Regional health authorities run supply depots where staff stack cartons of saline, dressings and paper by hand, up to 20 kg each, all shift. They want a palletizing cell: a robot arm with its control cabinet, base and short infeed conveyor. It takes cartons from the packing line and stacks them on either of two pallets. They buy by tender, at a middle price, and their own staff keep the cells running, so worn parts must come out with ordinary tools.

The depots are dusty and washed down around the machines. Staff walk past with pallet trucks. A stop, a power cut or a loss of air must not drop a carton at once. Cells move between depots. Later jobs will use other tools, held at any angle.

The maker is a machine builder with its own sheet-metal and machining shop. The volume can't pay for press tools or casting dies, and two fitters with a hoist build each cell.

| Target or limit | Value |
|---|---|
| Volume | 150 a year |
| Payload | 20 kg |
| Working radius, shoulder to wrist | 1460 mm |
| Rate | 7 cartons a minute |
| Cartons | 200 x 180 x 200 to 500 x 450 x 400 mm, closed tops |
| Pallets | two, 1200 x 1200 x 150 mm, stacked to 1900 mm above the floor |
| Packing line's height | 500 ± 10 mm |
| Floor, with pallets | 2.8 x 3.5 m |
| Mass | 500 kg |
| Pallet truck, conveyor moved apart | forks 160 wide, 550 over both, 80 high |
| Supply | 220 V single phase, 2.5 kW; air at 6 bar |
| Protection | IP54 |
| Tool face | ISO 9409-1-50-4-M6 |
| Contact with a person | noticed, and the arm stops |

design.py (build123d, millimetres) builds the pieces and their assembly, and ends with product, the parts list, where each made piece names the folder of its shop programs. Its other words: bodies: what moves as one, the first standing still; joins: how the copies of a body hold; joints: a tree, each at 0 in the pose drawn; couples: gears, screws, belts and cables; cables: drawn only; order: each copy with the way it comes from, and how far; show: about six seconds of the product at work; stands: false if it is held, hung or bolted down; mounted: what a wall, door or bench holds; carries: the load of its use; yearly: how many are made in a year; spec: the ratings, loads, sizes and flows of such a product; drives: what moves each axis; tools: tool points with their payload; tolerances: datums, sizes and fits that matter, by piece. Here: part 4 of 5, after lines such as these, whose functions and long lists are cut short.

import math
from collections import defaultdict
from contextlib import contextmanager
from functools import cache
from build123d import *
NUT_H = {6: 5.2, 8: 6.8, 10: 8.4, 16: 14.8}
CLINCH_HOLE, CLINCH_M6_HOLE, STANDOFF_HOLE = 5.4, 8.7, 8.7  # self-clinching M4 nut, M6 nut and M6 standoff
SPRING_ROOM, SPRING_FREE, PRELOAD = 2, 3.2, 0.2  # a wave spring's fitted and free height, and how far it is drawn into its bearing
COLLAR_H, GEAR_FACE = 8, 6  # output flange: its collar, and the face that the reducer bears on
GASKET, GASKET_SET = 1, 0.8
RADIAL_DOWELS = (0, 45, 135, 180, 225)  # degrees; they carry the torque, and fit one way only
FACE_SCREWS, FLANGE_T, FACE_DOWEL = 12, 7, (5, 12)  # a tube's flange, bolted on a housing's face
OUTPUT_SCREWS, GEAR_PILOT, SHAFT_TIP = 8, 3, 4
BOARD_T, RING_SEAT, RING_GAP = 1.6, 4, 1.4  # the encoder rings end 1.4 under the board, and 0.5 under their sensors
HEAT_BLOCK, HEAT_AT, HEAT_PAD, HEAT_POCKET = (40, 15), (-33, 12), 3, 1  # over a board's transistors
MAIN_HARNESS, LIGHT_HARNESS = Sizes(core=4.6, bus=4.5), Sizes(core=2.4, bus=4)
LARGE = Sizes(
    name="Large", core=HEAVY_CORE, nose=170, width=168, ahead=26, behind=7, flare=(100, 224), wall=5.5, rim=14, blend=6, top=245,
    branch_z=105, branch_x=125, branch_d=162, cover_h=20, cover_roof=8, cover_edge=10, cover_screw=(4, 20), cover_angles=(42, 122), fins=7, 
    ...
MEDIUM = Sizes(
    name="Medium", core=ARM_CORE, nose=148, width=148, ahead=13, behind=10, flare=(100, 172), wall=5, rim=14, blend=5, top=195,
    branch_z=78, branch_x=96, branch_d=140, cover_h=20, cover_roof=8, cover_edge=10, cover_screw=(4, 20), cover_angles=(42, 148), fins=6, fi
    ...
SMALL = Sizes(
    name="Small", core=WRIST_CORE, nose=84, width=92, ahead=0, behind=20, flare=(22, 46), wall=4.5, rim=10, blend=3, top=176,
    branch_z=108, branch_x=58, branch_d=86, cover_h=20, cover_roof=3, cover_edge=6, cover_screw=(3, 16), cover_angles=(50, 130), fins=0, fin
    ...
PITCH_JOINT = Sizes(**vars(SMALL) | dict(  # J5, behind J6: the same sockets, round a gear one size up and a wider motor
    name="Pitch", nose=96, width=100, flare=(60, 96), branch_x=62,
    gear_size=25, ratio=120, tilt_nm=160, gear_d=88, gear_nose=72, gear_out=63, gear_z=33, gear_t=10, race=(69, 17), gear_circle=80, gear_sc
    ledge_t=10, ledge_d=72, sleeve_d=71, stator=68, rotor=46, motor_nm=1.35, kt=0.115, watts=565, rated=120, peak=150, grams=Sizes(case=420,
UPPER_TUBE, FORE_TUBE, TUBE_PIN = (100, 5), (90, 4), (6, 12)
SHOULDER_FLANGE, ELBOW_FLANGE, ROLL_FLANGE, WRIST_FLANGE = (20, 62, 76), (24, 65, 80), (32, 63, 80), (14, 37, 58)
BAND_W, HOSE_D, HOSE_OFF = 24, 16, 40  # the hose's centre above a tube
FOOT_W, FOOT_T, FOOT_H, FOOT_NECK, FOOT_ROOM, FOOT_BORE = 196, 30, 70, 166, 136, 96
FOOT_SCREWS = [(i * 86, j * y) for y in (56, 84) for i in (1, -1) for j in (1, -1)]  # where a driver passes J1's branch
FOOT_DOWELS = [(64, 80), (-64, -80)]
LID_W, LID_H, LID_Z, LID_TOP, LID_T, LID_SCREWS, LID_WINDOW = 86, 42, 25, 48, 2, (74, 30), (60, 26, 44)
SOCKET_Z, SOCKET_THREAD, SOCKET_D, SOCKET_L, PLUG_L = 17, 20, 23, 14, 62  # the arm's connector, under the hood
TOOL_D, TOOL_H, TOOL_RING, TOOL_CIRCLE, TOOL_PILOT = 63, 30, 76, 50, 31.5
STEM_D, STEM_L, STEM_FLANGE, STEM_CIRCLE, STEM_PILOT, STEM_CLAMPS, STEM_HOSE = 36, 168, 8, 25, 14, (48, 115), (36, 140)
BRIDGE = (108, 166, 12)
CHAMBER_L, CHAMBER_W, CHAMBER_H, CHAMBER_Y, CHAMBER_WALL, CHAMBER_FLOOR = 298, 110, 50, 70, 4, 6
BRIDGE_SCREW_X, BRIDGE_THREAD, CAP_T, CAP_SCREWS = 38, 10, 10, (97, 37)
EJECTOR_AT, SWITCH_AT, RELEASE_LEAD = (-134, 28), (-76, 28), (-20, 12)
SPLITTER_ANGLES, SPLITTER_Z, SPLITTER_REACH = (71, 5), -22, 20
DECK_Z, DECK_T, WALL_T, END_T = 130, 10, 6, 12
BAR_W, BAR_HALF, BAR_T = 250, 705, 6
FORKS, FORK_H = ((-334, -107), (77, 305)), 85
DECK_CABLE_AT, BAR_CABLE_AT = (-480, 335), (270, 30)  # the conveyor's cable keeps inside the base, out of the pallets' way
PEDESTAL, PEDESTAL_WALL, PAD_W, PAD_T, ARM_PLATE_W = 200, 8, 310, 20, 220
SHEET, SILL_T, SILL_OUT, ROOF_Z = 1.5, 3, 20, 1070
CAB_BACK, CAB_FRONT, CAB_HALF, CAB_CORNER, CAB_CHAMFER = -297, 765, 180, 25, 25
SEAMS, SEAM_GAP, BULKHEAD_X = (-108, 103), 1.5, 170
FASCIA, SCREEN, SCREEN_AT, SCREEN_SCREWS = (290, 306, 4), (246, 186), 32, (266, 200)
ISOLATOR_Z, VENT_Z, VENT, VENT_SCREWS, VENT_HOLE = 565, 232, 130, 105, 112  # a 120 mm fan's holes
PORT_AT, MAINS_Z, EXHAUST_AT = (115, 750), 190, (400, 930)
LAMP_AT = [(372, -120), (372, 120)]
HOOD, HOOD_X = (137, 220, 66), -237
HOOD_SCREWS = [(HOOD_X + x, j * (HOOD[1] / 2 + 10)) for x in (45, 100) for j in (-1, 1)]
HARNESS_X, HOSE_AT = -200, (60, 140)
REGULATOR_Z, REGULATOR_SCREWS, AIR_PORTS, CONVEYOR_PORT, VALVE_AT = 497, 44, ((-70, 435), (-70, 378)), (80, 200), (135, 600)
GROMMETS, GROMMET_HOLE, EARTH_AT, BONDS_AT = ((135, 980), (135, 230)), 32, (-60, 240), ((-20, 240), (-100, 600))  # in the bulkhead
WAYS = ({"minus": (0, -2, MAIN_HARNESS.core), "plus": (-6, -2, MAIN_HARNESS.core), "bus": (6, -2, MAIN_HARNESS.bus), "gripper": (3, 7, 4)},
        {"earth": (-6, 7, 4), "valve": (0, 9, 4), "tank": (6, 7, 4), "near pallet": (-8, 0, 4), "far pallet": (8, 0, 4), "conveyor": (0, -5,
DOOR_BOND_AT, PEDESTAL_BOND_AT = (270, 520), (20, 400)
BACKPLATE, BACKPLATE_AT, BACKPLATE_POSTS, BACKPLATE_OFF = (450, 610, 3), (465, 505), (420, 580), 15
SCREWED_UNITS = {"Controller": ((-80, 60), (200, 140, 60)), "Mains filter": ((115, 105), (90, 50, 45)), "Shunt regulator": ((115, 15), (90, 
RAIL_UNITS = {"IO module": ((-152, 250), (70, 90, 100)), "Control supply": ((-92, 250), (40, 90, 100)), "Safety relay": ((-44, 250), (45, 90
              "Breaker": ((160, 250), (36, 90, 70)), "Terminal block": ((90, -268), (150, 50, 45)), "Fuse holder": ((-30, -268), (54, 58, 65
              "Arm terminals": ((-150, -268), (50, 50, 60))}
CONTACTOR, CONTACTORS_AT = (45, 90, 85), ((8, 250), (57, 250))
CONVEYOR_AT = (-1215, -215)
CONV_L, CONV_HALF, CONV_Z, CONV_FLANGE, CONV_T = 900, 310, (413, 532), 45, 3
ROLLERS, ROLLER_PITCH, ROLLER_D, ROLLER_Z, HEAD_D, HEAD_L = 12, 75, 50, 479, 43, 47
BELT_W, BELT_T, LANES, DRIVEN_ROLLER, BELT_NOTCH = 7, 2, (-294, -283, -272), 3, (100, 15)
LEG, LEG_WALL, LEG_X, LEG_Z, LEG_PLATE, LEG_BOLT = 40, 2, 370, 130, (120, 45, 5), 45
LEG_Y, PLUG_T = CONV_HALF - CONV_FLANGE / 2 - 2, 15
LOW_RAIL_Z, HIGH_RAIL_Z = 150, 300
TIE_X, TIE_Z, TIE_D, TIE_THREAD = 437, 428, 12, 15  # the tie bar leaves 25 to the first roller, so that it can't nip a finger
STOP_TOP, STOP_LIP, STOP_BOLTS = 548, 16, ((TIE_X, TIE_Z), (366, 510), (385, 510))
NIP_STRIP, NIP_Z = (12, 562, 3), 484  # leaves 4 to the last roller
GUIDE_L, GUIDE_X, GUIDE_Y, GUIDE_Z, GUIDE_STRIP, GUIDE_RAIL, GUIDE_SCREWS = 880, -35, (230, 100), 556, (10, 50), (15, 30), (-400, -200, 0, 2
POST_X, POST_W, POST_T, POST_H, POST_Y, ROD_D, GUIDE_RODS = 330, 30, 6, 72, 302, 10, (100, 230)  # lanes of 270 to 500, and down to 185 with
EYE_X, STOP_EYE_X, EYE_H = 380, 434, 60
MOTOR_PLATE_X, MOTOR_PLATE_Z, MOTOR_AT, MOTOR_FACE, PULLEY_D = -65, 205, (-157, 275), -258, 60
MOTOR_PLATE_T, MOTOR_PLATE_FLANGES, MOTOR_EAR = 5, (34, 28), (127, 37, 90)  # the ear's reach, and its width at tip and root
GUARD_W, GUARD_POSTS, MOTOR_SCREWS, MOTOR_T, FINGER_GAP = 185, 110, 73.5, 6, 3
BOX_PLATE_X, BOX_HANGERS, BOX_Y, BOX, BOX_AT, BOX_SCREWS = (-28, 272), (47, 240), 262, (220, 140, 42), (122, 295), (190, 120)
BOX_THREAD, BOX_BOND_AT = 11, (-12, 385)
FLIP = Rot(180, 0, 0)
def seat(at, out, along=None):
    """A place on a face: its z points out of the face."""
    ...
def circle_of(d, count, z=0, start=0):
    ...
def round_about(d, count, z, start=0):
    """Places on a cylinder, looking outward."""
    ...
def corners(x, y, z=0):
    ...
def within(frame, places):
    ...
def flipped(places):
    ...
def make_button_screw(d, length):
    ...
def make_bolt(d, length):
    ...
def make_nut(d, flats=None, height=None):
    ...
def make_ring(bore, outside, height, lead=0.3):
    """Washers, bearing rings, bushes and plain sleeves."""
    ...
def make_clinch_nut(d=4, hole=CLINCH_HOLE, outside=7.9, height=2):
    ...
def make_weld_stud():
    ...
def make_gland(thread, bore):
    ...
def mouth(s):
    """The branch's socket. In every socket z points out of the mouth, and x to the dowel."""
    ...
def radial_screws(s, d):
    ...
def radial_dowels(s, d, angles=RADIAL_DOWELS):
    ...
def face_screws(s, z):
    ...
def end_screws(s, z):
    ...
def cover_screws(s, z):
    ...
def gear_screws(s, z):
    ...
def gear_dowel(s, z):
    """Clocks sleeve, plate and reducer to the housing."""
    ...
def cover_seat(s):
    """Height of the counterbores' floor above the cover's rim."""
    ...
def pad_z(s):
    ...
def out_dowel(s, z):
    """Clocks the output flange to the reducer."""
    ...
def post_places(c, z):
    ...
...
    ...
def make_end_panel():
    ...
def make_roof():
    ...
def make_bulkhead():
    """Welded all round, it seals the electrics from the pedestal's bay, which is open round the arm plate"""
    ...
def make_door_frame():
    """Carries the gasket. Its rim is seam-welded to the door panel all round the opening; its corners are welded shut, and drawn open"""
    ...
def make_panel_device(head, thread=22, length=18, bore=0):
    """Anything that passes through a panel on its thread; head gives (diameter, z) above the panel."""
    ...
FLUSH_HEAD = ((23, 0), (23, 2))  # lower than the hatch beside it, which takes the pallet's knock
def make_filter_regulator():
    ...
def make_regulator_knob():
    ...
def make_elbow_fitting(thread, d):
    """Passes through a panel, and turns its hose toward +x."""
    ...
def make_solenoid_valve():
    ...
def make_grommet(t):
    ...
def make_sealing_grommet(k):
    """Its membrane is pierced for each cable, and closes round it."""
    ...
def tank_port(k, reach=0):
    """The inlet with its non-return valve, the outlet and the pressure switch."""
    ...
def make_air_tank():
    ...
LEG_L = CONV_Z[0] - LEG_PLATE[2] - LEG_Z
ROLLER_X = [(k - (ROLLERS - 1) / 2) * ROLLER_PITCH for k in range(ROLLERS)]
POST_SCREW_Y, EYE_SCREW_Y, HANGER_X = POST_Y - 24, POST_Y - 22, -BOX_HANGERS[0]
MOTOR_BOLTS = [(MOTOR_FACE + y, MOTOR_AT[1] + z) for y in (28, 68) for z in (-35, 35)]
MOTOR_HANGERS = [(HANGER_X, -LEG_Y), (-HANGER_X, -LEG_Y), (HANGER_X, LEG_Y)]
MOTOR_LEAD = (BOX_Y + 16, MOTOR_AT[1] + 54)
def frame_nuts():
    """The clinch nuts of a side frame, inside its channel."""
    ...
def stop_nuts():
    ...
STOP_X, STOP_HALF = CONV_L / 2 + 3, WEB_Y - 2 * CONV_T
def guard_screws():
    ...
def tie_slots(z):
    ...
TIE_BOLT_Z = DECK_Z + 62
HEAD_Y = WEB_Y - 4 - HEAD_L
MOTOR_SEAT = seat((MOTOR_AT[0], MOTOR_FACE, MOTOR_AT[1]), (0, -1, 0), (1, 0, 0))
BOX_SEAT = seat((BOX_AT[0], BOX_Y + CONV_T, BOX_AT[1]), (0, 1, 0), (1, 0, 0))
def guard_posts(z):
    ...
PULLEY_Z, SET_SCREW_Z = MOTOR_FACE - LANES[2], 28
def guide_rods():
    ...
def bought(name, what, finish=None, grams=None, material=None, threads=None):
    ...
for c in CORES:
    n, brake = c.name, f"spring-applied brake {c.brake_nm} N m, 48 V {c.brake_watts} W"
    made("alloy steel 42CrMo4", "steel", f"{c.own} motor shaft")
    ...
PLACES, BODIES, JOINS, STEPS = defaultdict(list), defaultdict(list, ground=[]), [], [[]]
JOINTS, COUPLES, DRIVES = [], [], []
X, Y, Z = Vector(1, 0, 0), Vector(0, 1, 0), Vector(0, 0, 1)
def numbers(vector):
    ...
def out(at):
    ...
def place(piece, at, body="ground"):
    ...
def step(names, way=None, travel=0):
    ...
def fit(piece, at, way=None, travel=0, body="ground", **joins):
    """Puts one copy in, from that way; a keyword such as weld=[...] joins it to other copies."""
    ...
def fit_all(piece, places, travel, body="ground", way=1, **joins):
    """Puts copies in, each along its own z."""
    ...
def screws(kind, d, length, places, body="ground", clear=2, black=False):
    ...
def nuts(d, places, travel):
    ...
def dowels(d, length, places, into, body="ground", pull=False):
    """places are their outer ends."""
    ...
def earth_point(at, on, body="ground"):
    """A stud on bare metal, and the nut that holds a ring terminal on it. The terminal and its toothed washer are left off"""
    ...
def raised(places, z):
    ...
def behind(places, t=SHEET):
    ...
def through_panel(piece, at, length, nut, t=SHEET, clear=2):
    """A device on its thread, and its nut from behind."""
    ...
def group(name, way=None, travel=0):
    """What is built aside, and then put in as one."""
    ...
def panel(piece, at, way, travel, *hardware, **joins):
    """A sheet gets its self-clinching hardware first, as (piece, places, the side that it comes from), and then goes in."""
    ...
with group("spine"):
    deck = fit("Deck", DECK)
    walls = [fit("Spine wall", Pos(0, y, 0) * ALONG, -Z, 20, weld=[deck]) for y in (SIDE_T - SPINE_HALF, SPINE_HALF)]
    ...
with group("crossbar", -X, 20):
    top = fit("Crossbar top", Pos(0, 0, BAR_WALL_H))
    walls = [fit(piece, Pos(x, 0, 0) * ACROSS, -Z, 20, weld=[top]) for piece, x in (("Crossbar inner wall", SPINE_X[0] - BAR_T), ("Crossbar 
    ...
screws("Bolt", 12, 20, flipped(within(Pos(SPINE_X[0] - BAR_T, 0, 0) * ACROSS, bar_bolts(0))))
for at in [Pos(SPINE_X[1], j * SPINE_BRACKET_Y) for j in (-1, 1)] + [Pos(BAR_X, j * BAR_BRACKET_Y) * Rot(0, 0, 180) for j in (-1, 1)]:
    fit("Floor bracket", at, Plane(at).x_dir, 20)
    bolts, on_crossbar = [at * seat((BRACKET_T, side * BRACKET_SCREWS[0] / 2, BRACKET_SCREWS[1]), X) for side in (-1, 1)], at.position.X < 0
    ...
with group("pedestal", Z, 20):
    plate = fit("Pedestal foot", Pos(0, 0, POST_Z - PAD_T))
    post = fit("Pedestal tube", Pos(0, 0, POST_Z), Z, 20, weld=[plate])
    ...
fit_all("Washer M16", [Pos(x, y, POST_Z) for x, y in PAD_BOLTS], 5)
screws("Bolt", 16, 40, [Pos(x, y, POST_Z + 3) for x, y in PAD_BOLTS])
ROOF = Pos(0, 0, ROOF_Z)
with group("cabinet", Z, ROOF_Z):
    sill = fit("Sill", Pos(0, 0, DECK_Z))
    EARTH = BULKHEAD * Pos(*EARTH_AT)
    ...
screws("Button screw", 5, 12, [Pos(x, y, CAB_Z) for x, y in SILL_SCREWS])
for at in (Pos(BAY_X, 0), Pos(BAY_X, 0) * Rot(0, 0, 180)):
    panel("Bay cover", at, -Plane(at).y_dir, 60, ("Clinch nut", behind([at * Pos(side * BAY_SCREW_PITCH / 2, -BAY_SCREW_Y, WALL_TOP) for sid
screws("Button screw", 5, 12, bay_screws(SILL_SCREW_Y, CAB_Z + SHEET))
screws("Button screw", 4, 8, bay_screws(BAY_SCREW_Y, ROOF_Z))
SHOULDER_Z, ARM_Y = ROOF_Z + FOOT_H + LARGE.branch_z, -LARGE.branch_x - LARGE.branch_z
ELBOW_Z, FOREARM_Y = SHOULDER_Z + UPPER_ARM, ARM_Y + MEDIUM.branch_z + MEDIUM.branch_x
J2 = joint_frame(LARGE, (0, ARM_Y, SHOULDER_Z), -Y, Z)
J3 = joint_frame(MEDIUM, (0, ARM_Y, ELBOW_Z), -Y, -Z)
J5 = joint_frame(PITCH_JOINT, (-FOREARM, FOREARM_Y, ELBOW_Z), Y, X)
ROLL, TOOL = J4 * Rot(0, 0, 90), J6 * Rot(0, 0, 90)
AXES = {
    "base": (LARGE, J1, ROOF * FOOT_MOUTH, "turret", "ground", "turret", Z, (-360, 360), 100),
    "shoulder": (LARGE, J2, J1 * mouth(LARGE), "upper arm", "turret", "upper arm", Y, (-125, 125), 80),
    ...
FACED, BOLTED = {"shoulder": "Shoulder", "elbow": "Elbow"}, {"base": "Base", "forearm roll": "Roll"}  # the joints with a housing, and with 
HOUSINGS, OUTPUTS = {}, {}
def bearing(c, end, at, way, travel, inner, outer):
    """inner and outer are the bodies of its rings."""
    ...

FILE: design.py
def joint_module(name, way=None, travel=0):
    """Builds one joint into its housing: the drive from the output end, then brake, encoders and board from the cover's end.
    Each bearing is pressed by the ring that is tight. Brake, seals, bearings and reducer come out again without breaking a glued seat."""
    s, frame, socket, fixed, output, moves, axis, limits, speed = AXES[name]
    c, n, rotor, up = s.core, s.name, f"{name} rotor", out(frame)
    back = frame * Pos(0, 0, s.back)
    at = lambda z: back * Pos(0, 0, z)
    with group(f"{name} joint", way, travel):
        HOUSINGS[name] = fit(f"{FACED.get(name, n)} housing", frame, body=fixed)
        dowels(*s.gear_dowel, flipped(within(frame, gear_dowel(s, s.ledge_z + 2 * s.gear_dowel[0] - s.gear_dowel[1]))), HOUSINGS[name], fixed)
        with group(f"{name} stator", -up, s.back + c.brake_z):
            sleeve = fit(f"{n} motor sleeve", back, body=fixed)
            stator = fit(f"{n} stator", at(c.stack_z), -up, c.rear_z, fixed, glue=[sleeve])
            fit(f"{c.name} wave spring", at(c.rear_z + c.rear[2] - PRELOAD), -up, c.brake_z, fixed)
        with group(f"{name} drive", -up, s.back + c.end_z):
            plate = fit(f"{n} bearing plate", back, body=fixed)
            front = bearing(c, "front", at(c.bearing_z), -up, c.stack_z, rotor, fixed)
            fit(f"{c.name} bore clip", at(c.bearing_z - c.bore_clip[3]), -up, c.plate_z, fixed, snap=[plate])
            with group(f"{name} shaft", up, c.stack_z - c.tip_z):
                shaft = fit(f"{c.own} motor shaft", back, body=rotor)
                magnets = fit(f"{n} rotor", at(c.stack_z), up, c.end_z, rotor, glue=[shaft])
                fit(f"{c.name} rotor ring", at(c.stack_end), up, c.end_z, rotor, glue=[shaft])
                rear = bearing(c, "rear", at(c.rear_z), up, c.end_z, rotor, fixed)
                tail = bearing(c, "tail", at(c.ring_z + RING_SEAT - c.tail[2]), up, 12, output, rotor)
            JOINS.extend([[front[1], plate, "press"], *[[ring, shaft, "press"] for ring in (front[0], rear[0], tail[1])]])
            fit(f"{c.name} shaft clip", at(c.bearing_z - c.shaft_clip[3]), -up, c.plate_z - c.tip_z, rotor, snap=[shaft])
            fit(f"{c.name} lip seal", back, -up, c.plate_z - c.tip_z, fixed, press=[plate])
            wave = fit(f"{n} wave generator", back, -up, 2 - c.tip_z, rotor)
            fit(f"{c.name} wave clip", at(-1 - c.wave_l - c.wave_clip[3]), -up, SHAFT_TIP + 2, rotor, snap=[shaft])
        case, cup = place(f"{n} reducer case", frame, fixed), place(f"{n} reducer output", socket, output)
        step([case, cup], -up, s.back + 2)
        screws("Cap screw", *s.gear_screw, flipped(within(frame, gear_screws(s, s.gear_z))), fixed)
        dowels(*s.out_dowel, flipped(within(socket, out_dowel(s, GEAR_FACE - s.out_dowel[1] / 2))), cup, output)
        with group(f"{name} output", -up, s.back + c.end_z + 2):
            OUTPUTS[name] = fit(f"{BOLTED.get(name, n)} output flange", socket, body=output)
            fit(f"{n} wiper", socket * Pos(0, 0, 3), up, 10, output, press=[OUTPUTS[name]])
            with group(f"{name} tube", up, 14):
                tube = fit(f"{n} cable tube", socket, body=output, glue=[OUTPUTS[name]])
                fit(f"{n} cable liner", socket, -up, s.back + c.end_z + 4, output)
        screws("Cap screw", *s.out_screw, flipped(within(socket, circle_of(s.out_circle, OUTPUT_SCREWS, s.pocket_h - s.spigot_l))), output)
        room = s.top - s.back - c.brake_z
        step([place(f"{c.own} brake", at(c.brake_z), fixed), place(f"{c.own} brake disc", at(c.brake_z), rotor)], up, room)
        screws("Cap screw", *c.brake_screw, within(back, brake_screws(c, c.brake_z + c.brake[1])), fixed)
        fit(f"{c.name} motor encoder ring", at(c.ring_z), up, room, rotor, press=[shaft])
        fit(f"{c.name} output encoder ring", at(c.end_z), up, room, output, press=[tube])
        fit_all(f"{c.own} board post", within(back, post_places(c, c.brake_z)), room, fixed)
        board = fit(f"{c.own} drive board", at(c.board_z), up, room, fixed)
        screws("Cap screw", 3, 6, within(back, post_places(c, c.board_z + BOARD_T)), fixed)
        if output != "tool":
            fit(f"{c.own} harness grip", at(c.board_z), up, room, fixed, snap=[board])
    JOINTS.append({"name": name, "type": "hinge", "on": output if moves == fixed else fixed, "moves": moves, "at": list((frame * Pos(0, 0, s.branch_z)).position), "axis": list(axis), "range": list(limits)})
    JOINTS.append({"name": rotor, "type": "hinge", "on": fixed, "moves": rotor, "at": list(at(c.stack_z).position), "axis": list(axis)})
    COUPLES.append({"follows": rotor, "drive": name, "ratio": s.ratio if moves == fixed else -s.ratio, "between": [wave, cup], "unit": True})
    DRIVES.append({"joint": name, "by": [stator, magnets], "rated": s.rated, "peak": s.peak, "speed": speed, "brake": True})


def close_socket(s, socket, outside, spigot, body, length=None, angles=RADIAL_DOWELS):
    """The fitted dowels take torque and tilt, and eight countersunk screws keep the socket shut; all are driven and drawn from outside."""
    dowels(s.dowel[0], length or s.dowel[1], within(socket, radial_dowels(s, outside - 1, angles)), spigot, body, True)
    screws("Countersunk screw", s.radial[0], length or s.radial[1], within(socket, radial_screws(s, outside - 1)), body, 14)


def close_joint(name, outside, *words):
    s, frame, socket, fixed, output = AXES[name][:5]
    close_socket(s, socket, outside, OUTPUTS[name], output, *words)


def end_dowel(name):
    s, frame, socket, fixed, output = AXES[name][:5]
    dowels(*FACE_DOWEL, flipped(within(socket, circle_of(s.end_circle, 1, -s.spigot_l - FACE_DOWEL[1] / 2))), OUTPUTS[name], output)


def bolt_end(name):
    """Draws a link against the end of a joint's output flange."""
    s, frame, socket, fixed, output = AXES[name][:5]
    screws("Cap screw", *s.end_screw, flipped(within(socket, end_screws(s, -s.spigot_l - s.end_grip))), output)


def face_dowel(name):
    s, frame, socket, fixed = AXES[name][:4]
    dowels(*FACE_DOWEL, within(frame * mouth(s), circle_of(s.face_circle, 1, FACE_DOWEL[1] / 2)), HOUSINGS[name], fixed)


def bolt_face(name):
    """Draws a link's flange onto the face of a joint's branch."""
    s, frame, socket, fixed = AXES[name][:4]
    for at in within(frame * mouth(s), face_screws(s, FLANGE_T - 0.5)):
        screws("Countersunk screw", *s.face_screw, [at], fixed, 30, True)


def link(name, piece, tube, frame, ends, body, way):
    """A tube with its two flanges glued and pinned in; a hose band will cover each pair of pins."""
    with group(name, way, 30):
        middle, flanges = fit(piece, frame, body=body), []
        for end, at, heights, side in ends:
            flanges.append(fit(end, at, -out(at) * side, heights[2], body, glue=[middle]))
            dowels(*TUBE_PIN, within(at, raised(tube_pins(tube, side * heights[1]), -0.2)), flanges[-1], body)
    return middle, flanges


def hose_band(piece, tube, on, centre, axis, side, body):
    band = place(piece, seat(centre, axis, side), body)
    STEPS[-1].append({"put": [band], "in_place": "opened"})
    JOINS.append([band, on, "clamp"])
    fit("Hose holder", seat(centre + side * (tube[0] / 2 + 14), side, axis), side, 10, body)
    return centre + side * (tube[0] / 2 + HOSE_OFF)


dowels(8, 30, [ROOF * Pos(x, y, 20) for x, y in FOOT_DOWELS], arm_plate)
with group("shoulder pair", Z, 30):
    joint_module("base")
    joint_module("shoulder", -Y, 30)
    close_joint("shoulder", LARGE.branch_d)
    end_dowel("base")
    with group("foot", -Z, 30):
        fit("Foot", ROOF)
        fit("Arm socket", ROOF * FOOT_SOCKET, -X, 12)
        fit("Lid gasket", ROOF * LID_SEAT * Pos(0, 0, (GASKET_SET - GASKET) / 2), -Y, 10)
        fit("Foot lid", ROOF * LID_SEAT * Pos(0, 0, GASKET_SET), -Y, 10)
        screws("Cap screw", 3, 8, within(ROOF * LID_SEAT, corners(*LID_SCREWS, GASKET_SET + LID_T)))
    bolt_end("base")
for side in (1, -1):
    names = screws("Cap screw", 10, 45, [ROOF * Pos(x, y, FOOT_T - 4) for x, y in FOOT_SCREWS if x * side > 0])
    STEPS[-1][-1] = {"put": names, "path": [[0, 0, 52], [side * 120, 0, 0], [0, 0, 400]]}
fit("Arm plug", ROOF * FOOT_SOCKET, -X, 12)
fit("Cable hood", ROOF, Z, HOOD[2] + 10)
screws("Button screw", 4, 8, [ROOF * Pos(*at, SHEET) for at in HOOD_SCREWS])

LOW, HIGH, WRIST = J2 * mouth(LARGE), J3 * mouth(MEDIUM), J5 * mouth(PITCH_JOINT)
face_dowel("shoulder")
upper_tube, _ = link("upper arm", "Upper arm tube", UPPER_TUBE, LOW, [("Shoulder flange", LOW, SHOULDER_FLANGE, 1), ("Elbow flange", HIGH, ELBOW_FLANGE, 1)], "upper arm", Z)
bolt_face("shoulder")
with group("elbow pair", Z, 30):
    joint_module("elbow")
    joint_module("forearm roll", Y, 30)
    close_joint("elbow", MEDIUM.branch_d)
    face_dowel("elbow")
bolt_face("elbow")
end_dowel("forearm roll")
fore_tube, (_, wrist) = link("forearm", "Forearm tube", FORE_TUBE, ROLL * FLIP, [("Roll flange", ROLL, ROLL_FLANGE, -1), ("Wrist flange", WRIST, WRIST_FLANGE, 1)], "forearm", -X)
bolt_end("forearm roll")
joint_module("wrist pitch", -X, 30)
close_socket(PITCH_JOINT, WRIST, PITCH_JOINT.branch_d, wrist, "forearm")
joint_module("tool turn", -Y, 30)
close_joint("wrist pitch", SMALL.branch_d)
tool_flange = fit("Tool flange", TOOL, -Z, 20, "tool")
close_joint("tool turn", TOOL_RING, 12, RADIAL_DOWELS[:1])
for name, (s, frame, socket, fixed, *_) in AXES.items():
    fit(f"{s.name} cover gasket", frame * Pos(0, 0, s.housing_h - (GASKET - GASKET_SET) / 2), out(frame), 10, fixed)
    with group(f"{name} cover", out(frame), 45):
        cover = fit(f"{s.name} cover", frame * Pos(0, 0, s.top - s.cover_h), body=fixed)
        if s.fins:
            heat_block = fit(f"{s.name} heat block", frame * Pos(*HEAT_AT, pad_z(s) + HEAT_PAD), -out(frame), s.cover_h, fixed, glue=[cover])
            fit("Gap pad", frame * Pos(*HEAT_AT, pad_z(s)), -out(frame), 10, fixed, glue=[heat_block])
    screws("Cap screw", *s.cover_screw, within(frame, cover_screws(s, s.top - s.cover_h + cover_seat(s))), fixed, 25)
HOSE_RINGS = [hose_band("Upper arm band", UPPER_TUBE, upper_tube, (at * Pos(0, 0, z)).position, Z, X, "upper arm") for at, z in ((LOW, SHOULDER_FLANGE[1]), (HIGH, ELBOW_FLANGE[1]))]
HOSE_RINGS += [hose_band("Forearm band", FORE_TUBE, fore_tube, (at * Pos(0, 0, z)).position, X, Z, "forearm") for at, z in ((ROLL, -ROLL_FLANGE[1]), (WRIST, WRIST_FLANGE[1]))]

# Gripper
STEM = TOOL * Pos(0, 0, -TOOL_H)
GRIPPER = Pos(STEM.position - Z * (STEM_L + BRIDGE[2]))
CHAMBERS, STEM_RINGS = [GRIPPER * Pos(0, side * CHAMBER_Y) for side in (-1, 1)], [Pos(STEM.position - Z * z) * Rot(0, 0, STEM_HOSE[1]) for z in STEM_CLAMPS]
dowels(6, 14, flipped(within(STEM, circle_of(TOOL_CIRCLE, 1, -7))), tool_flange, "tool")
stem = fit("Stem", STEM, -Z, 12, "tool")
screws("Cap screw", 6, 16, flipped(within(STEM, tool_screws(-STEM_FLANGE))), "tool", STEM_L)
clamps, SPLITTER = [fit("Stem clamp", at, -Z, STEM_L, "tool", clamp=[stem]) for at in STEM_RINGS], STEM_RINGS[1] * Pos(STEM_HOSE[0], 0)
fit("Tube splitter", SPLITTER, -Z, 30, "tool", clamp=clamps[1:])
with group("gripper", -Z, 12):
    fit("Bridge plate", GRIPPER, body="tool")
    for k, at in enumerate(CHAMBERS, 1):
        with group(f"chamber {k}", -Z, 30):
            fit("Vacuum chamber", at, body="tool")
            for end in within(at, chamber_ends()):
                fit("Cap gasket", end * Pos(0, 0, (GASKET_SET - GASKET) / 2), out(end), 10, "tool")
                fit("Chamber cap", end * Pos(0, 0, GASKET_SET), out(end), 10, "tool")
                screws("Countersunk screw", 4, 20, within(end, corners(*CAP_SCREWS, GASKET_SET + CAP_T - 0.5)), "tool")
            fit("Ejector", at * Pos(*EJECTOR_AT), Z, 10, "tool")
            fit("Vacuum switch", at * Pos(*SWITCH_AT), Z, 10, "tool")
            fit_all("Cup nipple", within(at, cup_places()), 10, "tool")
            fit_all("Cup", within(at, cup_places()), 12, "tool")
    screws("Cap screw", 6, 20, within(GRIPPER, corners(2 * BRIDGE_SCREW_X, 2 * CHAMBER_Y, BRIDGE[2])), "tool")
screws("Cap screw", 5, 25, flipped(within(GRIPPER, circle_of(STEM_CIRCLE, 4, 0, 45))), "tool")

# Conveyor: a welded stand, and on it the bed with its rollers.
CONVEYOR = Pos(*CONVEYOR_AT)
LEGS = [(i, j) for i in (-1, 1) for j in (-1, 1)]
TIE = CONVEYOR * Pos(LEG_X + LEG / 2, 0) * ACROSS


def on_webs(spots, sides=(-1, 1)):
    return [CONVEYOR * seat((x, side * CONV_HALF, z), Y * side) for side in sides for x, z in spots]


def side_frame(side, way=None, travel=0):
    """At the infeed end two screws close the holes for the end stop's long ear."""
    at, spare = CONVEYOR * Rot(0, 0, 90 + 90 * side), on_webs([(-x, z) for x, z in STOP_BOLTS[1:]], [side])
    with group(f"{'near' if side < 0 else 'far'} side", way, travel):
        panel("Side frame", at, None, 0, ("Frame clinch nut", within(at, frame_nuts()), 1))
        screws("Button screw", 6, 10, spare)
        nuts(6, behind(spare, CONV_T), 12)


with group("conveyor", -X, 150):
    with group("stand"):
        legs = {(-1, -1): fit("Leg", CONVEYOR * Pos(-LEG_X, -LEG_Y, LEG_Z + LEG_L / 2))}
        cross = lambda i, z: fit("Cross rail", CONVEYOR * seat((i * LEG_X, 0, z), Y, X), Y, 20, weld=[legs[i, -1]])
        long_ = lambda j: fit("Long rail", CONVEYOR * seat((0, j * LEG_Y, LOW_RAIL_Z), X, Y), X, 20, weld=[legs[-1, j]])
        leg = lambda i, j, way, *rails: legs.update({(i, j): fit("Leg", CONVEYOR * Pos(i * LEG_X, j * LEG_Y, LEG_Z + LEG_L / 2), way, 50, weld=rails)})
        leg(-1, 1, Y, cross(-1, LOW_RAIL_Z), cross(-1, HIGH_RAIL_Z))
        near, far = long_(-1), long_(1)
        leg(1, -1, X, near)
        leg(1, 1, Y, far, cross(1, LOW_RAIL_Z))
        fit("Tie plate", TIE, X, 20, weld=[legs[1, -1], legs[1, 1]])
        for (i, j), name in legs.items():
            fit("Leg plate", CONVEYOR * Pos(i * LEG_X, j * LEG_Y, CONV_Z[0]), Z, 20, weld=[name])
            fit("Leg plug", CONVEYOR * Pos(i * LEG_X, j * LEG_Y, LEG_Z), -Z, 20, weld=[name])
        nuts(16, [CONVEYOR * Pos(i * LEG_X, j * LEG_Y, LEG_Z - PLUG_T) * FLIP for i, j in LEGS], 20)
        fit_all("Levelling foot", [CONVEYOR * Pos(i * LEG_X, j * LEG_Y) for i, j in LEGS], 55, way=-1)
    with group("bed", Z, 250):
        side_frame(-1)
        fit("Finger guard", CONVEYOR, Z, 10)
        screws("Button screw", 6, 10, within(CONVEYOR, guard_screws()))
        heads = []
        for k, x in enumerate(ROLLER_X):
            at, body = CONVEYOR * seat((x, 0, ROLLER_Z), -Y, X), f"roller {k + 1}"
            heads.append(place("Roller head", at * Pos(0, 0, HEAD_Y), body))
            step([place("Roller axle", at), place("Roller tube", at * Pos(0, 0, -HEAD_Y), body), heads[-1], place("Roller head", at * FLIP * Pos(0, 0, HEAD_Y), body)], Y, 60)
            JOINTS.append({"name": body, "type": "hinge", "on": "ground", "moves": body, "at": list(at.position), "axis": [0, 1, 0]})
        for k, x in enumerate(ROLLER_X[:-1]):
            belt = place("Roller belt", CONVEYOR * seat((x, LANES[k % 2], ROLLER_Z), -Y, X))
            STEPS[-1].append({"put": [belt], "in_place": "threaded"})
            driven, driver = (k, k + 1) if k < DRIVEN_ROLLER else (k + 1, k)
            COUPLES.append({"follows": f"roller {driven + 1}", "drive": f"roller {driver + 1}", "between": [heads[driven], heads[driver]], "belt": belt})
        fit("Tie bar", CONVEYOR * seat((-TIE_X, 0, TIE_Z), Y), Y, 60)
        side_frame(1, Y, 60)
        with group("stop", X, 110):
            stop = panel("End stop", CONVEYOR, None, 0, ("Frame clinch nut", within(CONVEYOR, stop_nuts()), 1))
            fit("Nip strip", CONVEYOR * Pos(STOP_X, STOP_HALF, NIP_Z), -X, 20, weld=[stop])
        screws("Button screw", 8, 16, on_webs([(x, ROLLER_Z) for x in ROLLER_X]))
        screws("Button screw", 6, 16, on_webs([(-TIE_X, TIE_Z)]))
        screws("Button screw", 6, 10, on_webs(STOP_BOLTS))
        MOTOR = CONVEYOR * MOTOR_SEAT
        with group("conveyor drive", -Z, 60):
            hanger = fit("Motor plate", CONVEYOR)
            fit_all("Plate grommet", [CONVEYOR * seat((MOTOR_PLATE_X + MOTOR_PLATE_T, *MOTOR_LEAD), X)], 8, snap=[hanger])
            with group("gearmotor", -X, 20):
                fit("Motor bracket", CONVEYOR)
                motor = [place("Gearmotor", MOTOR), place("Gearmotor shaft", MOTOR, "pulley")]
                step(motor, Y, 45)
                screws("Button screw", 6, 16, within(MOTOR, corners(MOTOR_SCREWS, MOTOR_SCREWS, MOTOR_T)))
                pulley = fit("Motor pulley", MOTOR, -Y, 35, "pulley")
                fit_all("Set screw", within(MOTOR, round_about(33, 1, SET_SCREW_Z)), 12, "pulley")
                fit_all("Guard post", within(CONVEYOR, guard_posts(MOTOR_T)), 8)
            screws("Bolt", 6, 12, [CONVEYOR * seat((MOTOR_PLATE_X + MOTOR_PLATE_T, y, z), X) for y, z in MOTOR_BOLTS])
        screws("Bolt", 6, 12, [CONVEYOR * Pos(*at, CONV_Z[0] - MOTOR_PLATE_T) * FLIP for at in MOTOR_HANGERS])
        with group("box plate", -Z, 20):
            BOX_BOND = earth_point(CONVEYOR * seat((BOX_BOND_AT[0], BOX_Y + CONV_T, BOX_BOND_AT[1]), Y), fit("Box plate", CONVEYOR))
        screws("Cap screw", 6, 10, [CONVEYOR * Pos(x, LEG_Y, CONV_Z[0] - CONV_T) * FLIP for x in BOX_HANGERS])
        fit("Junction box", CONVEYOR * BOX_SEAT, Y, 60)
        screws("Button screw", 4, 12, behind(within(CONVEYOR * BOX_SEAT, corners(*BOX_SCREWS)), CONV_T))
        belt = place("Drive belt", CONVEYOR * seat((MOTOR_AT[0], LANES[2], MOTOR_AT[1]), -Y, (ROLLER_X[DRIVEN_ROLLER] - MOTOR_AT[0], 0, ROLLER_Z - MOTOR_AT[1])))
        STEPS[-1].append({"put": [belt], "in_place": "threaded"})
        JOINTS.append({"name": "conveyor", "type": "hinge", "on": "ground", "moves": "pulley", "at": list(MOTOR.position), "axis": [0, 1, 0]})
        COUPLES.append({"follows": f"roller {DRIVEN_ROLLER + 1}", "drive": "conveyor", "between": [heads[DRIVEN_ROLLER], pulley], "belt": belt})
        DRIVES.append({"joint": "conveyor", "by": motor, "rated": 9, "peak": 14, "speed": 650})
        fit("Belt guard", CONVEYOR, -Y, 60)
        screws("Button screw", 6, 10, within(CONVEYOR, guard_posts(MOTOR_FACE + CONV_HALF)))
    screws("Bolt", 6, 12, [CONVEYOR * Pos(i * LEG_X + side * LEG_BOLT, j * LEG_Y, CONV_Z[0] - LEG_PLATE[2]) * FLIP for i, j in LEGS for side in (-1, 1)])
    for side, inside, rod in zip((-1, 1), GUIDE_Y, GUIDE_RODS):
        posts = [CONVEYOR * seat((i * POST_X, side * POST_Y, CONV_Z[1]), Z, Y * side) for i in (-1, 1)]
        fit_all("Guide post", posts, 10)
        screws("Bolt", 6, 16, [at * Pos(POST_SCREW_Y - POST_Y, 0, POST_T) for at in posts])
        guide = CONVEYOR * seat((GUIDE_X, side * inside, GUIDE_Z), -Y * side, X)
        rods = lambda y: behind(within(guide, guide_rods()), y - inside)
        with group(f"guide {'near' if side < 0 else 'far'}", -Y * side, 80):
            fit("Guide rail", guide * Pos(0, 0, -GUIDE_STRIP[0]))
            bought(f"Threaded rod M{ROD_D}x{rod}", f"ROD M{ROD_D}x{rod}")  # grade 8.8
            fit_all(f"Threaded rod M{ROD_D}x{rod}", rods(inside + GUIDE_STRIP[0] + rod + 1), 16)
            fit("Guide strip", guide, -Y * side, 10)
            screws("Countersunk screw", 5, 20, [guide * Pos(x, 0, -0.5) for x in GUIDE_SCREWS])
            nuts(ROD_D, rods(POST_Y - POST_T - NUT_H[ROD_D]), 56)
        nuts(ROD_D, rods(POST_Y), 42)
    bracket = CONVEYOR * seat((EYE_X, POST_Y, CONV_Z[1]), Z, Y)
    fit("Sensor bracket", bracket, Z, 10)
    screws("Cap screw", 6, 10, [bracket * Pos(EYE_SCREW_Y - POST_Y, 0, CONV_T)])
    EYE, STOP_EYE = bracket * seat((-CONV_T, 0, EYE_H), -X), CONVEYOR * Pos(STOP_EYE_X, -EYE_SCREW_Y, CONV_Z[1])
    through_panel("Carton sensor", EYE, 24, "Lock nut M18", CONV_T)
    fit("Stop sensor", STOP_EYE, Z, 10)
    screws("Cap screw", 6, 25, [STOP_EYE * Pos(0, 0, 17)])
fit("Tie angle", Pos(TIE.position + X * 4 + Z * DECK_Z), X, 20)
screws("Bolt", 6, 10, tie_screws(DECK_Z + 4))
screws("Bolt", 8, 20, within(TIE * Pos(0, 0, 8), tie_slots(TIE_BOLT_Z)))
nuts(8, flipped(within(TIE, tie_slots(TIE_BOLT_Z))), 14)

# ---------------------------------------------------------------- cables and hoses
CABLES = []


def cable(d, finish, points):
    """points are (body, corner); each corner is rounded to a little over three diameters."""
    spots, through = [Vector(p) for _, p in points], []
    ways = [(b - a).normalized() for a, b in zip(spots, spots[1:])]
    for (body, _), p, a, b in zip(points, spots, [ways[0], *ways], [*ways, ways[-1]]):
        back = 3.1 * d * math.tan(math.radians(a.get_angle(b)) / 2)
        through += [[body, numbers(q), numbers(way)] for q, way in ([(p - a * back, a), (p + b * back, b)] if back > 0.01 else [(p, a)])]
    CABLES.append({"d": d, "finish": finish, "through": through})


def hose(d, finish, points):
    CABLES.append({"d": d, "finish": finish, "through": [[body, numbers(p), numbers(Vector(way).normalized())] for body, p, way in points]})


def on(body, frame, *points):
    return [(body, (frame * Pos(*p)).position) for p in points]


def fixed_at(*points):
    return on("ground", Pos(), *points)


def by_centre(name, k):
    """Strand k from a joint's board through its grip and down its cable tube, along which the harness twists."""
    s, frame, _, fixed, output = AXES[name][:5]
    plugs, board, x = sockets(s.core), s.back + s.core.board_z, strands(s.core.harness)[k][0]
    pin, z = plug_pin(plugs.centre, k), board + plugs.z
    lead = [(*pin, board + 10), (*pin, z), (x, 0, z)] if plugs.upright else [(*pin, z), (x, 0, z + 6)]
    return on(fixed, frame, *lead) + on(output, frame, (x, 0, s.pocket_h - s.spigot_l - 4))


def by_branch(name, k):
    """Strand k from a joint's board past the motor into its branch."""
    s, frame, _, fixed = AXES[name][:4]
    plugs, board = sockets(s.core), s.back + s.core.board_z
    (x, y), z, low = plug_pin(plugs.edge, k, False), board + plugs.z, max(s.branch_z, s.ledge_z + s.ledge_t + 16) + strands(s.core.harness)[k][0]
    if plugs.upright:
        return on(fixed, frame, (x, y, board + 10), (x, y, z), (32.5, y - 15, z), (39, y - 15, low))
    past = s.core.board[0] / 2 + 9
    return on(fixed, frame, (x, y, z), (past, y, z + 2), (past, y, low))


DEVICES = {**SCREWED_UNITS, **RAIL_UNITS, "First contactor": (CONTACTORS_AT[0], CONTACTOR), "Second contactor": (CONTACTORS_AT[1], CONTACTOR)}
LANES_V, LANE_U = (168, -42, -218), 215


def terminal(device, u, level):
    """From a device's upper or lower side into the nearest wiring lane, at level above the backplate."""
    (u0, v0), size = DEVICES[device]
    lane = min(LANES_V, key=lambda v: abs(v - v0))
    return on("ground", MOUNT, (u0 + u, v0 + math.copysign(size[1] / 2, lane - v0), level), (u0 + u, lane, level))


def wire(d, finish, a, b, level):
    a, b = terminal(*a, level), terminal(*b, level)
    riser = [] if abs(a[1][1].Z - b[1][1].Z) < 1 else fixed_at(*[(BACKPLATE_AT[0] + LANE_U, a[1][1].Y, end[1][1].Z) for end in (a, b)])
    cable(d, finish, a + riser + b[::-1])


def outgoing(device, u, level, y):
    """From a device into its lane, and out from the backplate to y."""
    points = terminal(device, u, level)
    return points + fixed_at((points[1][1].X, y, points[1][1].Z))


def in_grommet(name):
    """Where a cable passes the bulkhead, across and up."""
    return next((y + ways[name][0], z + ways[name][1]) for (y, z), ways in zip(GROMMETS, WAYS) if name in ways)


def to_bay(device, u, level, name, off=36):
    """From a device along its lane to off before the bulkhead, and through a grommet."""
    points, (y, z), x = terminal(device, u, level), in_grommet(name), BULKHEAD_X + off
    return points + fixed_at((x, points[1][1].Y, points[1][1].Z), (x, y, z), (BULKHEAD_X - 20, y, z))


# Supply rails
#   230 V 11 A: mains inlet, two-pole isolator, 16 A breaker with residual-current trip, filter, terminal block; from there the arm supply, the control supply and, by its own contactor, the conveyor drive.
#   Earth: from the inlet straight to its own stud; from the cabinet to the terminal block, the backplate's rails and the door; on to the pedestal (base and arm) and the conveyor.
#   48 V 42 A: arm supply, 40 A fuse, two contactors in series, shunt regulator, arm terminals, the plug on the foot, then from board to board:
#       2 x 6 mm2 and XT60 as far as J3, whose board has a 15 A fuse for the 2 x 1.5 mm2 and XT30 beyond. The controller keeps the sum of the joints' power within these.
#   48 V 2 A twice, fused ahead of the contactors: the boards' logic, which stays on; and, by two delayed contacts of the safety relay, the gate drivers and the brakes.
#   24 V 5 A: control supply to controller, touchscreen, I/O module, safety relay and fan.
# Each joint's board drives its motor (at peak torque 51 A in J1 and J2, on two leads a phase; 27 A in J3 and J4; 14.5 A in J5; 10 A in J6) and its brake (two leads; pulled in one after the other, and held at half voltage).
# It reads both encoder rings, counts whole turns, and stores the count and the joint's zero, which is taught with a level at build. The brakes keep that count true while the power is off.
# The control cable has six cores: CAN FD, return, logic, gate drivers and brakes. It ends at J6, whose board has its terminator bridged. The wrist's plugs are soldered on after the harness is threaded.
# The stop button's contact block opens the safety relay. At once that drops the conveyor's contactor, opens its inverter's safe torque off, and tells the controller to brake the arm.
# After 0.5 s it drops both arm contactors and cuts the gate drivers and the brakes, which close even while a sinking load feeds the 48 V. The valves stay as they are, so the carton is held.
# The first push button starts the cell, by the I/O module, and the second resets the safety relay. The third, while it is held, feeds the brakes alone, so that the joint chosen on the screen can be moved by hand.
# The I/O module reads the pallet, carton, vacuum and pressure sensors, and switches the valves, the beacons and the conveyor drive.
# Each mains and signal cable holds its own return, and a mains cable its earth; their cores are drawn as one
MAINS, PLUS, MINUS, SIGNAL, AIR, GREEN = "black rubber", "red rubber", "blue rubber", "grey rubber", "#2a7fd4 plastic", "#9acd32 rubber"

for k, (name, finish) in enumerate((("minus", MINUS), ("plus", PLUS), ("bus", SIGNAL))):
    (across, main), light, (y, z), level = strands(MAIN_HARNESS)[k], strands(LIGHT_HARNESS)[k][1], in_grommet(name), ROOF_Z + SOCKET_Z
    up_the_bay = fixed_at((across - 140, y, z), (HARNESS_X + across, -across, z), (HARNESS_X + across, -across, level), (-FOOT_W / 2 - PLUG_L, -across, level))
    cable(main, finish, to_bay("Arm terminals", -10 - 6 * k, MOUNT.position.Y - y, name, 50) + up_the_bay)
    cable(main, finish, fixed_at((9 - FOOT_W / 2, -across, level), (0, -across, level)) + by_centre("base", k)[::-1])
    cable(main, finish, by_branch("base", k) + by_centre("shoulder", k)[::-1])
    cable(main, finish, by_branch("shoulder", k) + by_branch("elbow", k)[::-1])
    cable(light, finish, by_centre("elbow", k) + by_branch("forearm roll", k)[::-1])
    cable(light, finish, by_centre("forearm roll", k) + by_branch("wrist pitch", k)[::-1])
    cable(light, finish, by_centre("wrist pitch", k) + by_branch("tool turn", k)[::-1])
for s, frame, _, fixed, *_ in AXES.values():
    c, plugs, back = s.core, sockets(s.core), frame * Pos(0, 0, s.back)
    (x0, y0, pitch), d = plugs.motor, c.phase_d
    for row in range(c.phase_rows):
        for phase, finish in zip((-1, 0, 1), ("brown rubber", "black rubber", "grey rubber")):
            at, x, crest, z = (d * phase, c.lead_r + d * row), x0 + pitch * phase, c.board_z + plugs.over - d * row, c.board_z + plugs.z + pitch * (c.phase_rows - 1 - row)
            to_plug = [(x, y0, crest), (x, y0, c.board_z + 10)] if plugs.upright else [(x, y0 + 7 * d, z + 2), (x, y0, z)]
            cable(d, finish, on(fixed, back, (at[0], min(at[1], (s.stator - 5 - d) / 2), c.stack_end + c.turns), (*at, c.brake_z - 3), (*at, crest), *to_plug))
    for x, finish in ((-0.6, PLUS), (0.6, "black rubber")):
        at, pin = (x, c.brake[0] / 2 - 2), (plugs.brake[0] + x, plugs.brake[1])
        cable(1, finish, on(fixed, back, (*at, c.brake_z + c.brake[1]), (*at, c.board_z + 11), (*pin, c.board_z + 11), (*pin, c.board_z + 6)))

ISOLATOR_BACK, inlet = Vector(CAB_FRONT - SHEET - 45, 0, ISOLATOR_Z), MAINS_INLET * Pos(0, 0, -12)
cable(8, MAINS, on("ground", inlet, (0, 0, 0), (0, 0, -100)) + fixed_at((670, -40, ISOLATOR_Z - 10), tuple(ISOLATOR_BACK - Z * 10 - Y * 6)))
cable(8, MAINS, outgoing("Breaker", 8, 40, 8) + fixed_at((660, 8, ISOLATOR_Z + 10), tuple(ISOLATOR_BACK + Z * 10 + Y * 8)))
wire(7, MAINS, ("Breaker", -8), ("Mains filter", -10), 20)
wire(7, MAINS, ("Mains filter", 25), ("Terminal block", 65), 12)
wire(7, MAINS, ("Terminal block", -60), ("Arm supply", -110), 22)
wire(6, MAINS, ("Terminal block", 45), ("Control supply", 10), 28)
wire(6, MAINS, ("Terminal block", -67), ("Conveyor contactor", 14), 9)
wire(6, MAINS, ("Conveyor contactor", 4), ("Conveyor drive", 15), 36)
for finish, a, b, level in ((PLUS, ("Arm supply", 60), ("Fuse holder", 21), 16), (PLUS, ("Fuse holder", 14), ("First contactor", -12), 44), (PLUS, ("First contactor", 10), ("Second contactor", 0), 44),
                            (PLUS, ("Second contactor", 14), ("Shunt regulator", 25), 42), (PLUS, ("Shunt regulator", -20), ("Arm terminals", 21), 42),
                            (MINUS, ("Arm supply", 120), ("Shunt regulator", 5), 6), (MINUS, ("Arm supply", -100), ("Arm terminals", 8), 28)):
    wire(MAIN_HARNESS.core, finish, a, b, level)
wire(3, PLUS, ("Fuse holder", 0), ("Arm terminals", 15), 15)  # logic
wire(3, PLUS, ("Fuse holder", -18), ("Safety relay", 19), 32)  # gate drivers and brakes
wire(4, SIGNAL, ("Safety relay", 14), ("Arm terminals", 2), 38)
wire(4, SIGNAL, ("Controller", -60), ("Arm terminals", -4), 33)
wire(4, SIGNAL, ("Safety relay", -19), ("Controller", 40), 6)
wire(4, SIGNAL, ("Safety relay", 10), ("Conveyor contactor", -14), 24)
wire(4, SIGNAL, ("Safety relay", -14), ("Conveyor drive", -8), 68)
wire(4, SIGNAL, ("Control supply", -12), ("Controller", 60), 12)
wire(4, SIGNAL, ("Control supply", -16), ("IO module", 16), 40)
wire(4, SIGNAL, ("Control supply", -4), ("Safety relay", -4), 62)
wire(4, SIGNAL, ("Safety relay", 5), ("First contactor", 0), 12)
wire(4, SIGNAL, ("Safety relay", 0), ("Second contactor", -14), 58)
wire(4, SIGNAL, ("IO module", 25), ("Controller", 10), 20)
wire(4, SIGNAL, ("IO module", 30), ("Conveyor drive", -15), 66)

lug = lambda body, at, x, y: on(body, at, (x, y, 9), (x * 3 / math.hypot(x, y), y * 3 / math.hypot(x, y), 9))
cable(4, GREEN, on("ground", inlet, (0, 0, 0), (0, 0, -70)) + fixed_at((BULKHEAD_X + 60, EARTH_AT[0], MAINS_Z)) + lug("ground", EARTH, 0, -50))
cable(4, GREEN, outgoing("Terminal block", -70, 30, BONDS_AT[0][0]) + lug("ground", BONDS[0], 0, 47))
cable(4, GREEN, lug("ground", BONDS[1], 0, -150)[::-1] + fixed_at((DOOR_BOND_AT[0], BONDS_AT[1][0], DOOR_BOND_AT[1] - 130)) + on("door", Pos(), (DOOR_BOND_AT[0], SHEET + 9 - CAB_HALF, DOOR_BOND_AT[1] - 70), (DOOR_BOND_AT[0], SHEET + 9 - CAB_HALF, DOOR_BOND_AT[1] - 3)))
cable(4, GREEN, to_bay("Terminal block", -50, 4, "earth") + fixed_at(*[(PEDESTAL_BOND_AT[0], y, z) for y, z in (in_grommet("earth"), (PEDESTAL / 2 + 9, 330), (PEDESTAL / 2 + 9, PEDESTAL_BOND_AT[1] - 3))]))
cable(4, GREEN, on("ground", CONVEYOR, *[(x, BOX_Y + CONV_T + 9, z) for x, z in ((BOX_AT[0] - BOX[0] / 2, 350), (BOX_BOND_AT[0], 350), (BOX_BOND_AT[0], BOX_BOND_AT[1] - 3))]))
cable(4, SIGNAL, outgoing("Control supply", 3, 50, 45) + fixed_at((690, 45, VENT_Z + 40), (CAB_FRONT - SHEET - 38, 45, VENT_Z + 40)))
cable(5, SIGNAL, outgoing("Controller", 85, 50, 30) + on("ground", CONSOLE, (30, SCREEN_AT, -120), (30, SCREEN_AT, -SHEET - GASKET_SET - 40)))
cable(4, SIGNAL, outgoing("Controller", 75, 44, 52) + fixed_at((655, 52, 690)) + on("ground", FRONT * Pos(*PORT_AT), (0, 0, -65), (0, 0, -18)))  # the service port's USB lead
for k, (at, end) in enumerate(zip(buttons(), (("Safety relay", -8, 56), ("IO module", 0, 56), ("Safety relay", -14, 50), ("Arm terminals", -16, 42)))):
    cable(4, SIGNAL, outgoing(*end, 15 - 8 * k) + fixed_at((655, 15 - 8 * k, 720)) + on("ground", at, (0, 0, -85), (0, 0, -SHEET - 45)))
for k, (x, y) in enumerate(LAMP_AT):
    cable(4, SIGNAL, outgoing("IO module", -8 - 6 * k, 56, -20 - 8 * k) + fixed_at((x, -20 - 8 * k, 1000), (x, y, 1000), (x, y, ROOF_Z - 18)))
cable(4, SIGNAL, to_bay("IO module", -20, 12, "valve") + fixed_at((BULKHEAD_X - 44, *in_grommet("valve")), (BULKHEAD_X - 14, VALVE_AT[0], VALVE_AT[1] - 130), (BULKHEAD_X - 14, VALVE_AT[0], VALVE_AT[1] - 85)))
cable(4, SIGNAL, to_bay("IO module", -18, 6, "tank") + fixed_at((-130, *in_grommet("tank"))) + on("ground", TANK * tank_port(2), (0, 0, 150), (0, 0, 0)))
for side, name, sensor in zip((-1, 1), ("near pallet", "far pallet"), PALLET_SENSORS):
    (y, z), under = in_grommet(name), (FORK_H + WALL_H) / 2
    cable(4, SIGNAL, to_bay("IO module", -26 + 2 * side, 28 - 11 * side, name) + fixed_at((HARNESS_X, y, z), (HARNESS_X, 3 * side, z), (HARNESS_X, 3 * side, under), (-400, 3 * side, under)) + on("ground", sensor, (0, 0, -90), (0, 0, -40)))

# One black cable carries the conveyor's motor, earth and sensors across the deck, down into the spine and through the crossbar, to the junction box.
(y, z), (box_y, box_z), box_end = CONVEYOR_PORT, MOTOR_LEAD, BOX_AT[0] + BOX[0] / 2
across = fixed_at((-130, *in_grommet("conveyor")), (-240, y, z), (CAB_BACK - 60, y, z), (-430, 200, DECK_Z + 5), (*DECK_CABLE_AT, DECK_Z + 38), (*DECK_CABLE_AT, BAR_CABLE_AT[1]), (DECK_CABLE_AT[0], *BAR_CABLE_AT),
                  (CONVEYOR_AT[0] + LEG_X, *BAR_CABLE_AT))
up_the_leg = on("ground", CONVEYOR, (LEG_X, CONV_HALF + 24, BAR_CABLE_AT[1]), (LEG_X, CONV_HALF + 6, box_z), (box_end + 80, CONV_HALF + 6, box_z), (box_end + 30, box_y + 8, box_z), (box_end, box_y + 8, box_z))
cable(8, MAINS, to_bay("Conveyor drive", 0, 34, "conveyor") + across + up_the_leg)
cable(6, MAINS, on("ground", CONVEYOR, (box_end - BOX[0], box_y, box_z), (MOTOR_AT[0], box_y, box_z), (MOTOR_AT[0], MOTOR_FACE + 160, box_z)))
under, outside = CONV_Z[0] - 9, CONV_HALF + 8
for points, z in (([(EYE_X, POST_Y + 21, CONV_Z[1] + EYE_H), (EYE_X, POST_Y + 36, CONV_Z[1] + EYE_H), (EYE_X, outside, box_z + 24)], box_z + 24),
                  ([(STOP_EYE_X, -EYE_SCREW_Y - 20, CONV_Z[1] + 12), (STOP_EYE_X, -outside, CONV_Z[1] + 12), (STOP_EYE_X, -outside, under), (STOP_EYE_X, outside, under), (EYE_X + 20, outside, box_z + 14)], box_z + 14)):
    cable(4, MAINS, on("ground", CONVEYOR, *points, (box_end + 80, outside, z), (box_end + 30, box_y + 8, z), (box_end, box_y + 8, z)))

# Air at 6 bar: regulator, first elbow, non-return valve and tank, valve, and an 8 mm tube to the splitter and the two ejectors; the valve vents through the second elbow.
# If the air fails, the pressure switch has the carton set down, and the tank feeds the ejectors for five seconds more; if the hose fails, their non-return valves keep the vacuum.
# That tube, and one cable for the vacuum switches and release valves, run inside the black hose, where they are not drawn
valve = lambda dy, z: (BULKHEAD_X - 14, VALVE_AT[0] + dy, VALVE_AT[1] + z)
cable(8, AIR, on("ground", REGULATOR, (38, 0, 32), (125, 0, 32), (125, AIR_PORTS[0][1] - REGULATOR_Z, 18), (26 - AIR_PORTS[0][0], AIR_PORTS[0][1] - REGULATOR_Z, 18)))
(inlet_z, vent_z), fill = (z for _, z in AIR_PORTS), (TANK * tank_port(0, 45)).position
cable(8, AIR, on("ground", AIR_ELBOWS[0], (0, 0, -10)) + fixed_at((fill.X, AIR_PORTS[0][0], inlet_z), (fill.X, fill.Y, inlet_z), tuple(fill)) + on("ground", TANK * tank_port(0), (0, 0, 0)))
cable(8, AIR, on("ground", TANK * tank_port(1), (0, 0, 0), (0, 0, 100)) + fixed_at((CAB_BACK + 150, VALVE_AT[0] + 18, inlet_z), valve(18, inlet_z - VALVE_AT[1]), valve(18, -35)))
cable(8, AIR, on("ground", AIR_ELBOWS[1], (0, 0, -10), (0, 0, -60)) + fixed_at((CAB_BACK + 130, VALVE_AT[0] - 18, vent_z), valve(-18, vent_z - VALVE_AT[1]), valve(-18, -35)))
cable(8, AIR, fixed_at(valve(0, 35), valve(0, 200), (HOSE_AT[0] - 2, HOSE_AT[1], 900), (HOSE_AT[0] - 2, HOSE_AT[1], ROOF_Z - 10)))
cable(4, SIGNAL, to_bay("IO module", -32, 48, "gripper") + fixed_at(*[(HOSE_AT[0] + 4, HOSE_AT[1], z) for z in (in_grommet("gripper")[1], ROOF_Z - 10)]))
first, second, third, fourth = HOSE_RINGS
upper, lower = [(at * Pos(STEM_HOSE[0], 0)).position for at in STEM_RINGS]
hose(HOSE_D, "black rubber", [
    ("ground", (HOSE_AT[0] + 26, HOSE_AT[1], ROOF_Z + 18), X), ("ground", (225, 105, ROOF_Z + 14), (1, -0.6, 0)), ("ground", (305, -30, ROOF_Z + 12), (0.2, -1, 0.1)), ("turret", (268, -165, 1165), (-0.45, -0.4, 0.8)),
    ("upper arm", (150, -222, 1325), (-0.58, -0.1, 0.8)), ("upper arm", first, Z), ("upper arm", (76, ARM_Y, 1600), Z), ("upper arm", second, Z), ("upper arm", (160, -215, 2035), (0.6, 0.2, 0.75)),
    ("upper arm", (245, -110, 2130), (0.15, 1, 0.25)), ("elbow", (150, 35, 2130), (-1, 0.25, -0.2)), ("elbow", (-10, 25, 2110), (-1, -0.35, 0.05)), ("forearm", third, -X), ("forearm", (-350, FOREARM_Y, 2130), -X),
    ("forearm", fourth, -X), ("forearm", (-670, 5, 2115), (-0.75, 0.55, -0.35)), ("forearm", (-738, 45, 2010), (-0.1, 0, -1)), ("wrist", (-720, -20, 1905), (0.1, -1, -0.15)), ("wrist", (-702, -135, 1922), (0.15, -1, 0)),
    ("tool", upper + Z * 8, -Z), ("tool", lower + Z * 13, -Z)])
for at, angle in zip(CHAMBERS, SPLITTER_ANGLES):
    outlet, ejector, switch = SPLITTER * Rot(0, 0, angle) * Pos(SPLITTER_REACH, 0, SPLITTER_Z), (at * Pos(*EJECTOR_AT, 20)).position, (at * Pos(*SWITCH_AT, 18)).position
    way = Plane(outlet).x_dir
    hose(6, "white plastic", [("tool", outlet.position, way), ("tool", ejector - way * 32 + Z * 62, way), ("tool", ejector, -Z)])
    way = Vector(switch.X - lower.X, switch.Y - lower.Y).normalized()
    hose(4, "white plastic", [("tool", lower + Z * 22 + way * HOSE_D / 2, way), ("tool", switch + Z * 30, -Z), ("tool", switch, -Z)])
    for y, z in ((RELEASE_LEAD[0], RELEASE_LEAD[1] + k) for k in (-0.8, 0.8)):
        cable(1.5, "white plastic", on("tool", at * Pos(*EJECTOR_AT), (5, y, z)) + on("tool", at * Pos(*SWITCH_AT), (0, y, z), (0, -6, z)))

if __name__ == "__main__":
    assembly = Compound(children=[
        *[at * make_deck() for at in PLACES["Deck"]],  # Deck
        *[at * make_spine_wall() for at in PLACES["Spine wall"]],  # Spine wall
        *[at * make_spine_head() for at in PLACES["Spine head"]],  # Spine head
        *[at * make_spine_web() for at in PLACES["Spine web"]],  # Spine web
        *[at * make_spine_tail() for at in PLACES["Spine tail"]],  # Spine tail
        *[at * make_pedestal_pad() for at in PLACES["Pedestal pad"]],  # Pedestal pad
        *[at * make_panel_device(FLUSH_HEAD, 18, 40) for at in PLACES["Pallet sensor"]],  # Pallet sensor
        *[at * make_nut(18, 22, 4) for at in PLACES["Lock nut M18"]],  # Lock nut M18
        *[at * make_base_hatch() for at in PLACES["Base hatch"]],  # Base hatch
        *[at * make_button_screw(6, 10) for at in PLACES["Button screw M6x10"]],  # Button screw M6x10
        *[at * make_grommet(DECK_T) for at in PLACES["Deck grommet"]],  # Deck grommet
        *[at * make_crossbar_top() for at in PLACES["Crossbar top"]],  # Crossbar top
        *[at * make_crossbar_inner_wall() for at in PLACES["Crossbar inner wall"]],  # Crossbar inner wall
        *[at * make_crossbar_outer_wall() for at in PLACES["Crossbar outer wall"]],  # Crossbar outer wall
        *[at * make_crossbar_end() for at in PLACES["Crossbar end"]],  # Crossbar end
        *[at * make_grommet(BAR_T) for at in PLACES["Wall grommet"]],  # Wall grommet
        *[at * make_bolt(12, 20) for at in PLACES["Bolt M12x20"]],  # Bolt M12x20
        *[at * make_floor_bracket() for at in PLACES["Floor bracket"]],  # Floor bracket
        *[at * make_bolt(10, 20) for at in PLACES["Bolt M10x20"]],  # Bolt M10x20
        *[at * make_nut(10) for at in PLACES["Nut M10"]],  # Nut M10
        *[at * make_bolt(10, 30) for at in PLACES["Bolt M10x30"]],  # Bolt M10x30
        *[at * make_bolt(10, 25) for at in PLACES["Bolt M10x25"]],  # Bolt M10x25
        *[at * make_pedestal_foot() for at in PLACES["Pedestal foot"]],  # Pedestal foot
        *[at * make_pedestal_tube() for at in PLACES["Pedestal tube"]],  # Pedestal tube
        *[at * make_pedestal_gusset() for at in PLACES["Pedestal gusset"]],  # Pedestal gusset
        *[at * make_arm_plate() for at in PLACES["Arm plate"]],  # Arm plate
        *[at * make_weld_stud() for at in PLACES["Weld stud"]],  # Weld stud
        *[at * make_nut(6) for at in PLACES["Nut M6"]],  # Nut M6
        *[at * make_ring(17, 30, 3, 0) for at in PLACES["Washer M16"]],  # Washer M16
        *[at * make_bolt(16, 40) for at in PLACES["Bolt M16x40"]],  # Bolt M16x40
        *[at * make_sill() for at in PLACES["Sill"]],  # Sill
        *[at * make_bulkhead() for at in PLACES["Bulkhead"]],  # Bulkhead
        *[at * make_ring(0, 6, 16) for at in PLACES["Earth stud"]],  # Earth stud
        *[at * make_far_panel() for at in PLACES["Far panel"]],  # Far panel
        *[at * make_clinch_nut() for at in PLACES["Clinch nut"]],  # Clinch nut
        *[at * make_ring(6, STANDOFF_HOLE, BACKPLATE_OFF, 0) for at in PLACES["Standoff"]],  # Standoff
        *[at * make_door_panel() for at in PLACES["Door panel"]],  # Door panel
        *[at * make_door_frame() for at in PLACES["Door frame"]],  # Door frame
        *[at * make_front_panel() for at in PLACES["Front panel"]],  # Front panel
        *[at * make_end_panel() for at in PLACES["End panel"]],  # End panel
        *[at * make_roof() for at in PLACES["Roof"]],  # Roof
        *[at * make_sealing_grommet(0) for at in PLACES["Upper grommet"]],  # Upper grommet
        *[at * make_sealing_grommet(1) for at in PLACES["Lower grommet"]],  # Lower grommet
        *[at * make_grommet(SHEET) for at in PLACES["Grommet"]],  # Grommet
        *[at * make_solenoid_valve() for at in PLACES["Solenoid valve"]],  # Solenoid valve
        *[at * make_button_screw(4, 8) for at in PLACES["Button screw M4x8"]],  # Button screw M4x8
        *[at * make_air_tank() for at in PLACES["Air tank"]],  # Air tank
        *[at * make_filter_regulator() for at in PLACES["Filter regulator"]],  # Filter regulator
        *[at * make_regulator_knob() for at in PLACES["Regulator knob"]],  # Regulator knob
        *[at * make_elbow_fitting(16, 8) for at in PLACES["Air elbow"]],  # Air elbow
        *[at * make_nut(16, 20, 4) for at in PLACES["Lock nut M16"]],  # Lock nut M16
        *[at * make_gland(20, 13) for at in PLACES["Gland"]],  # Gland
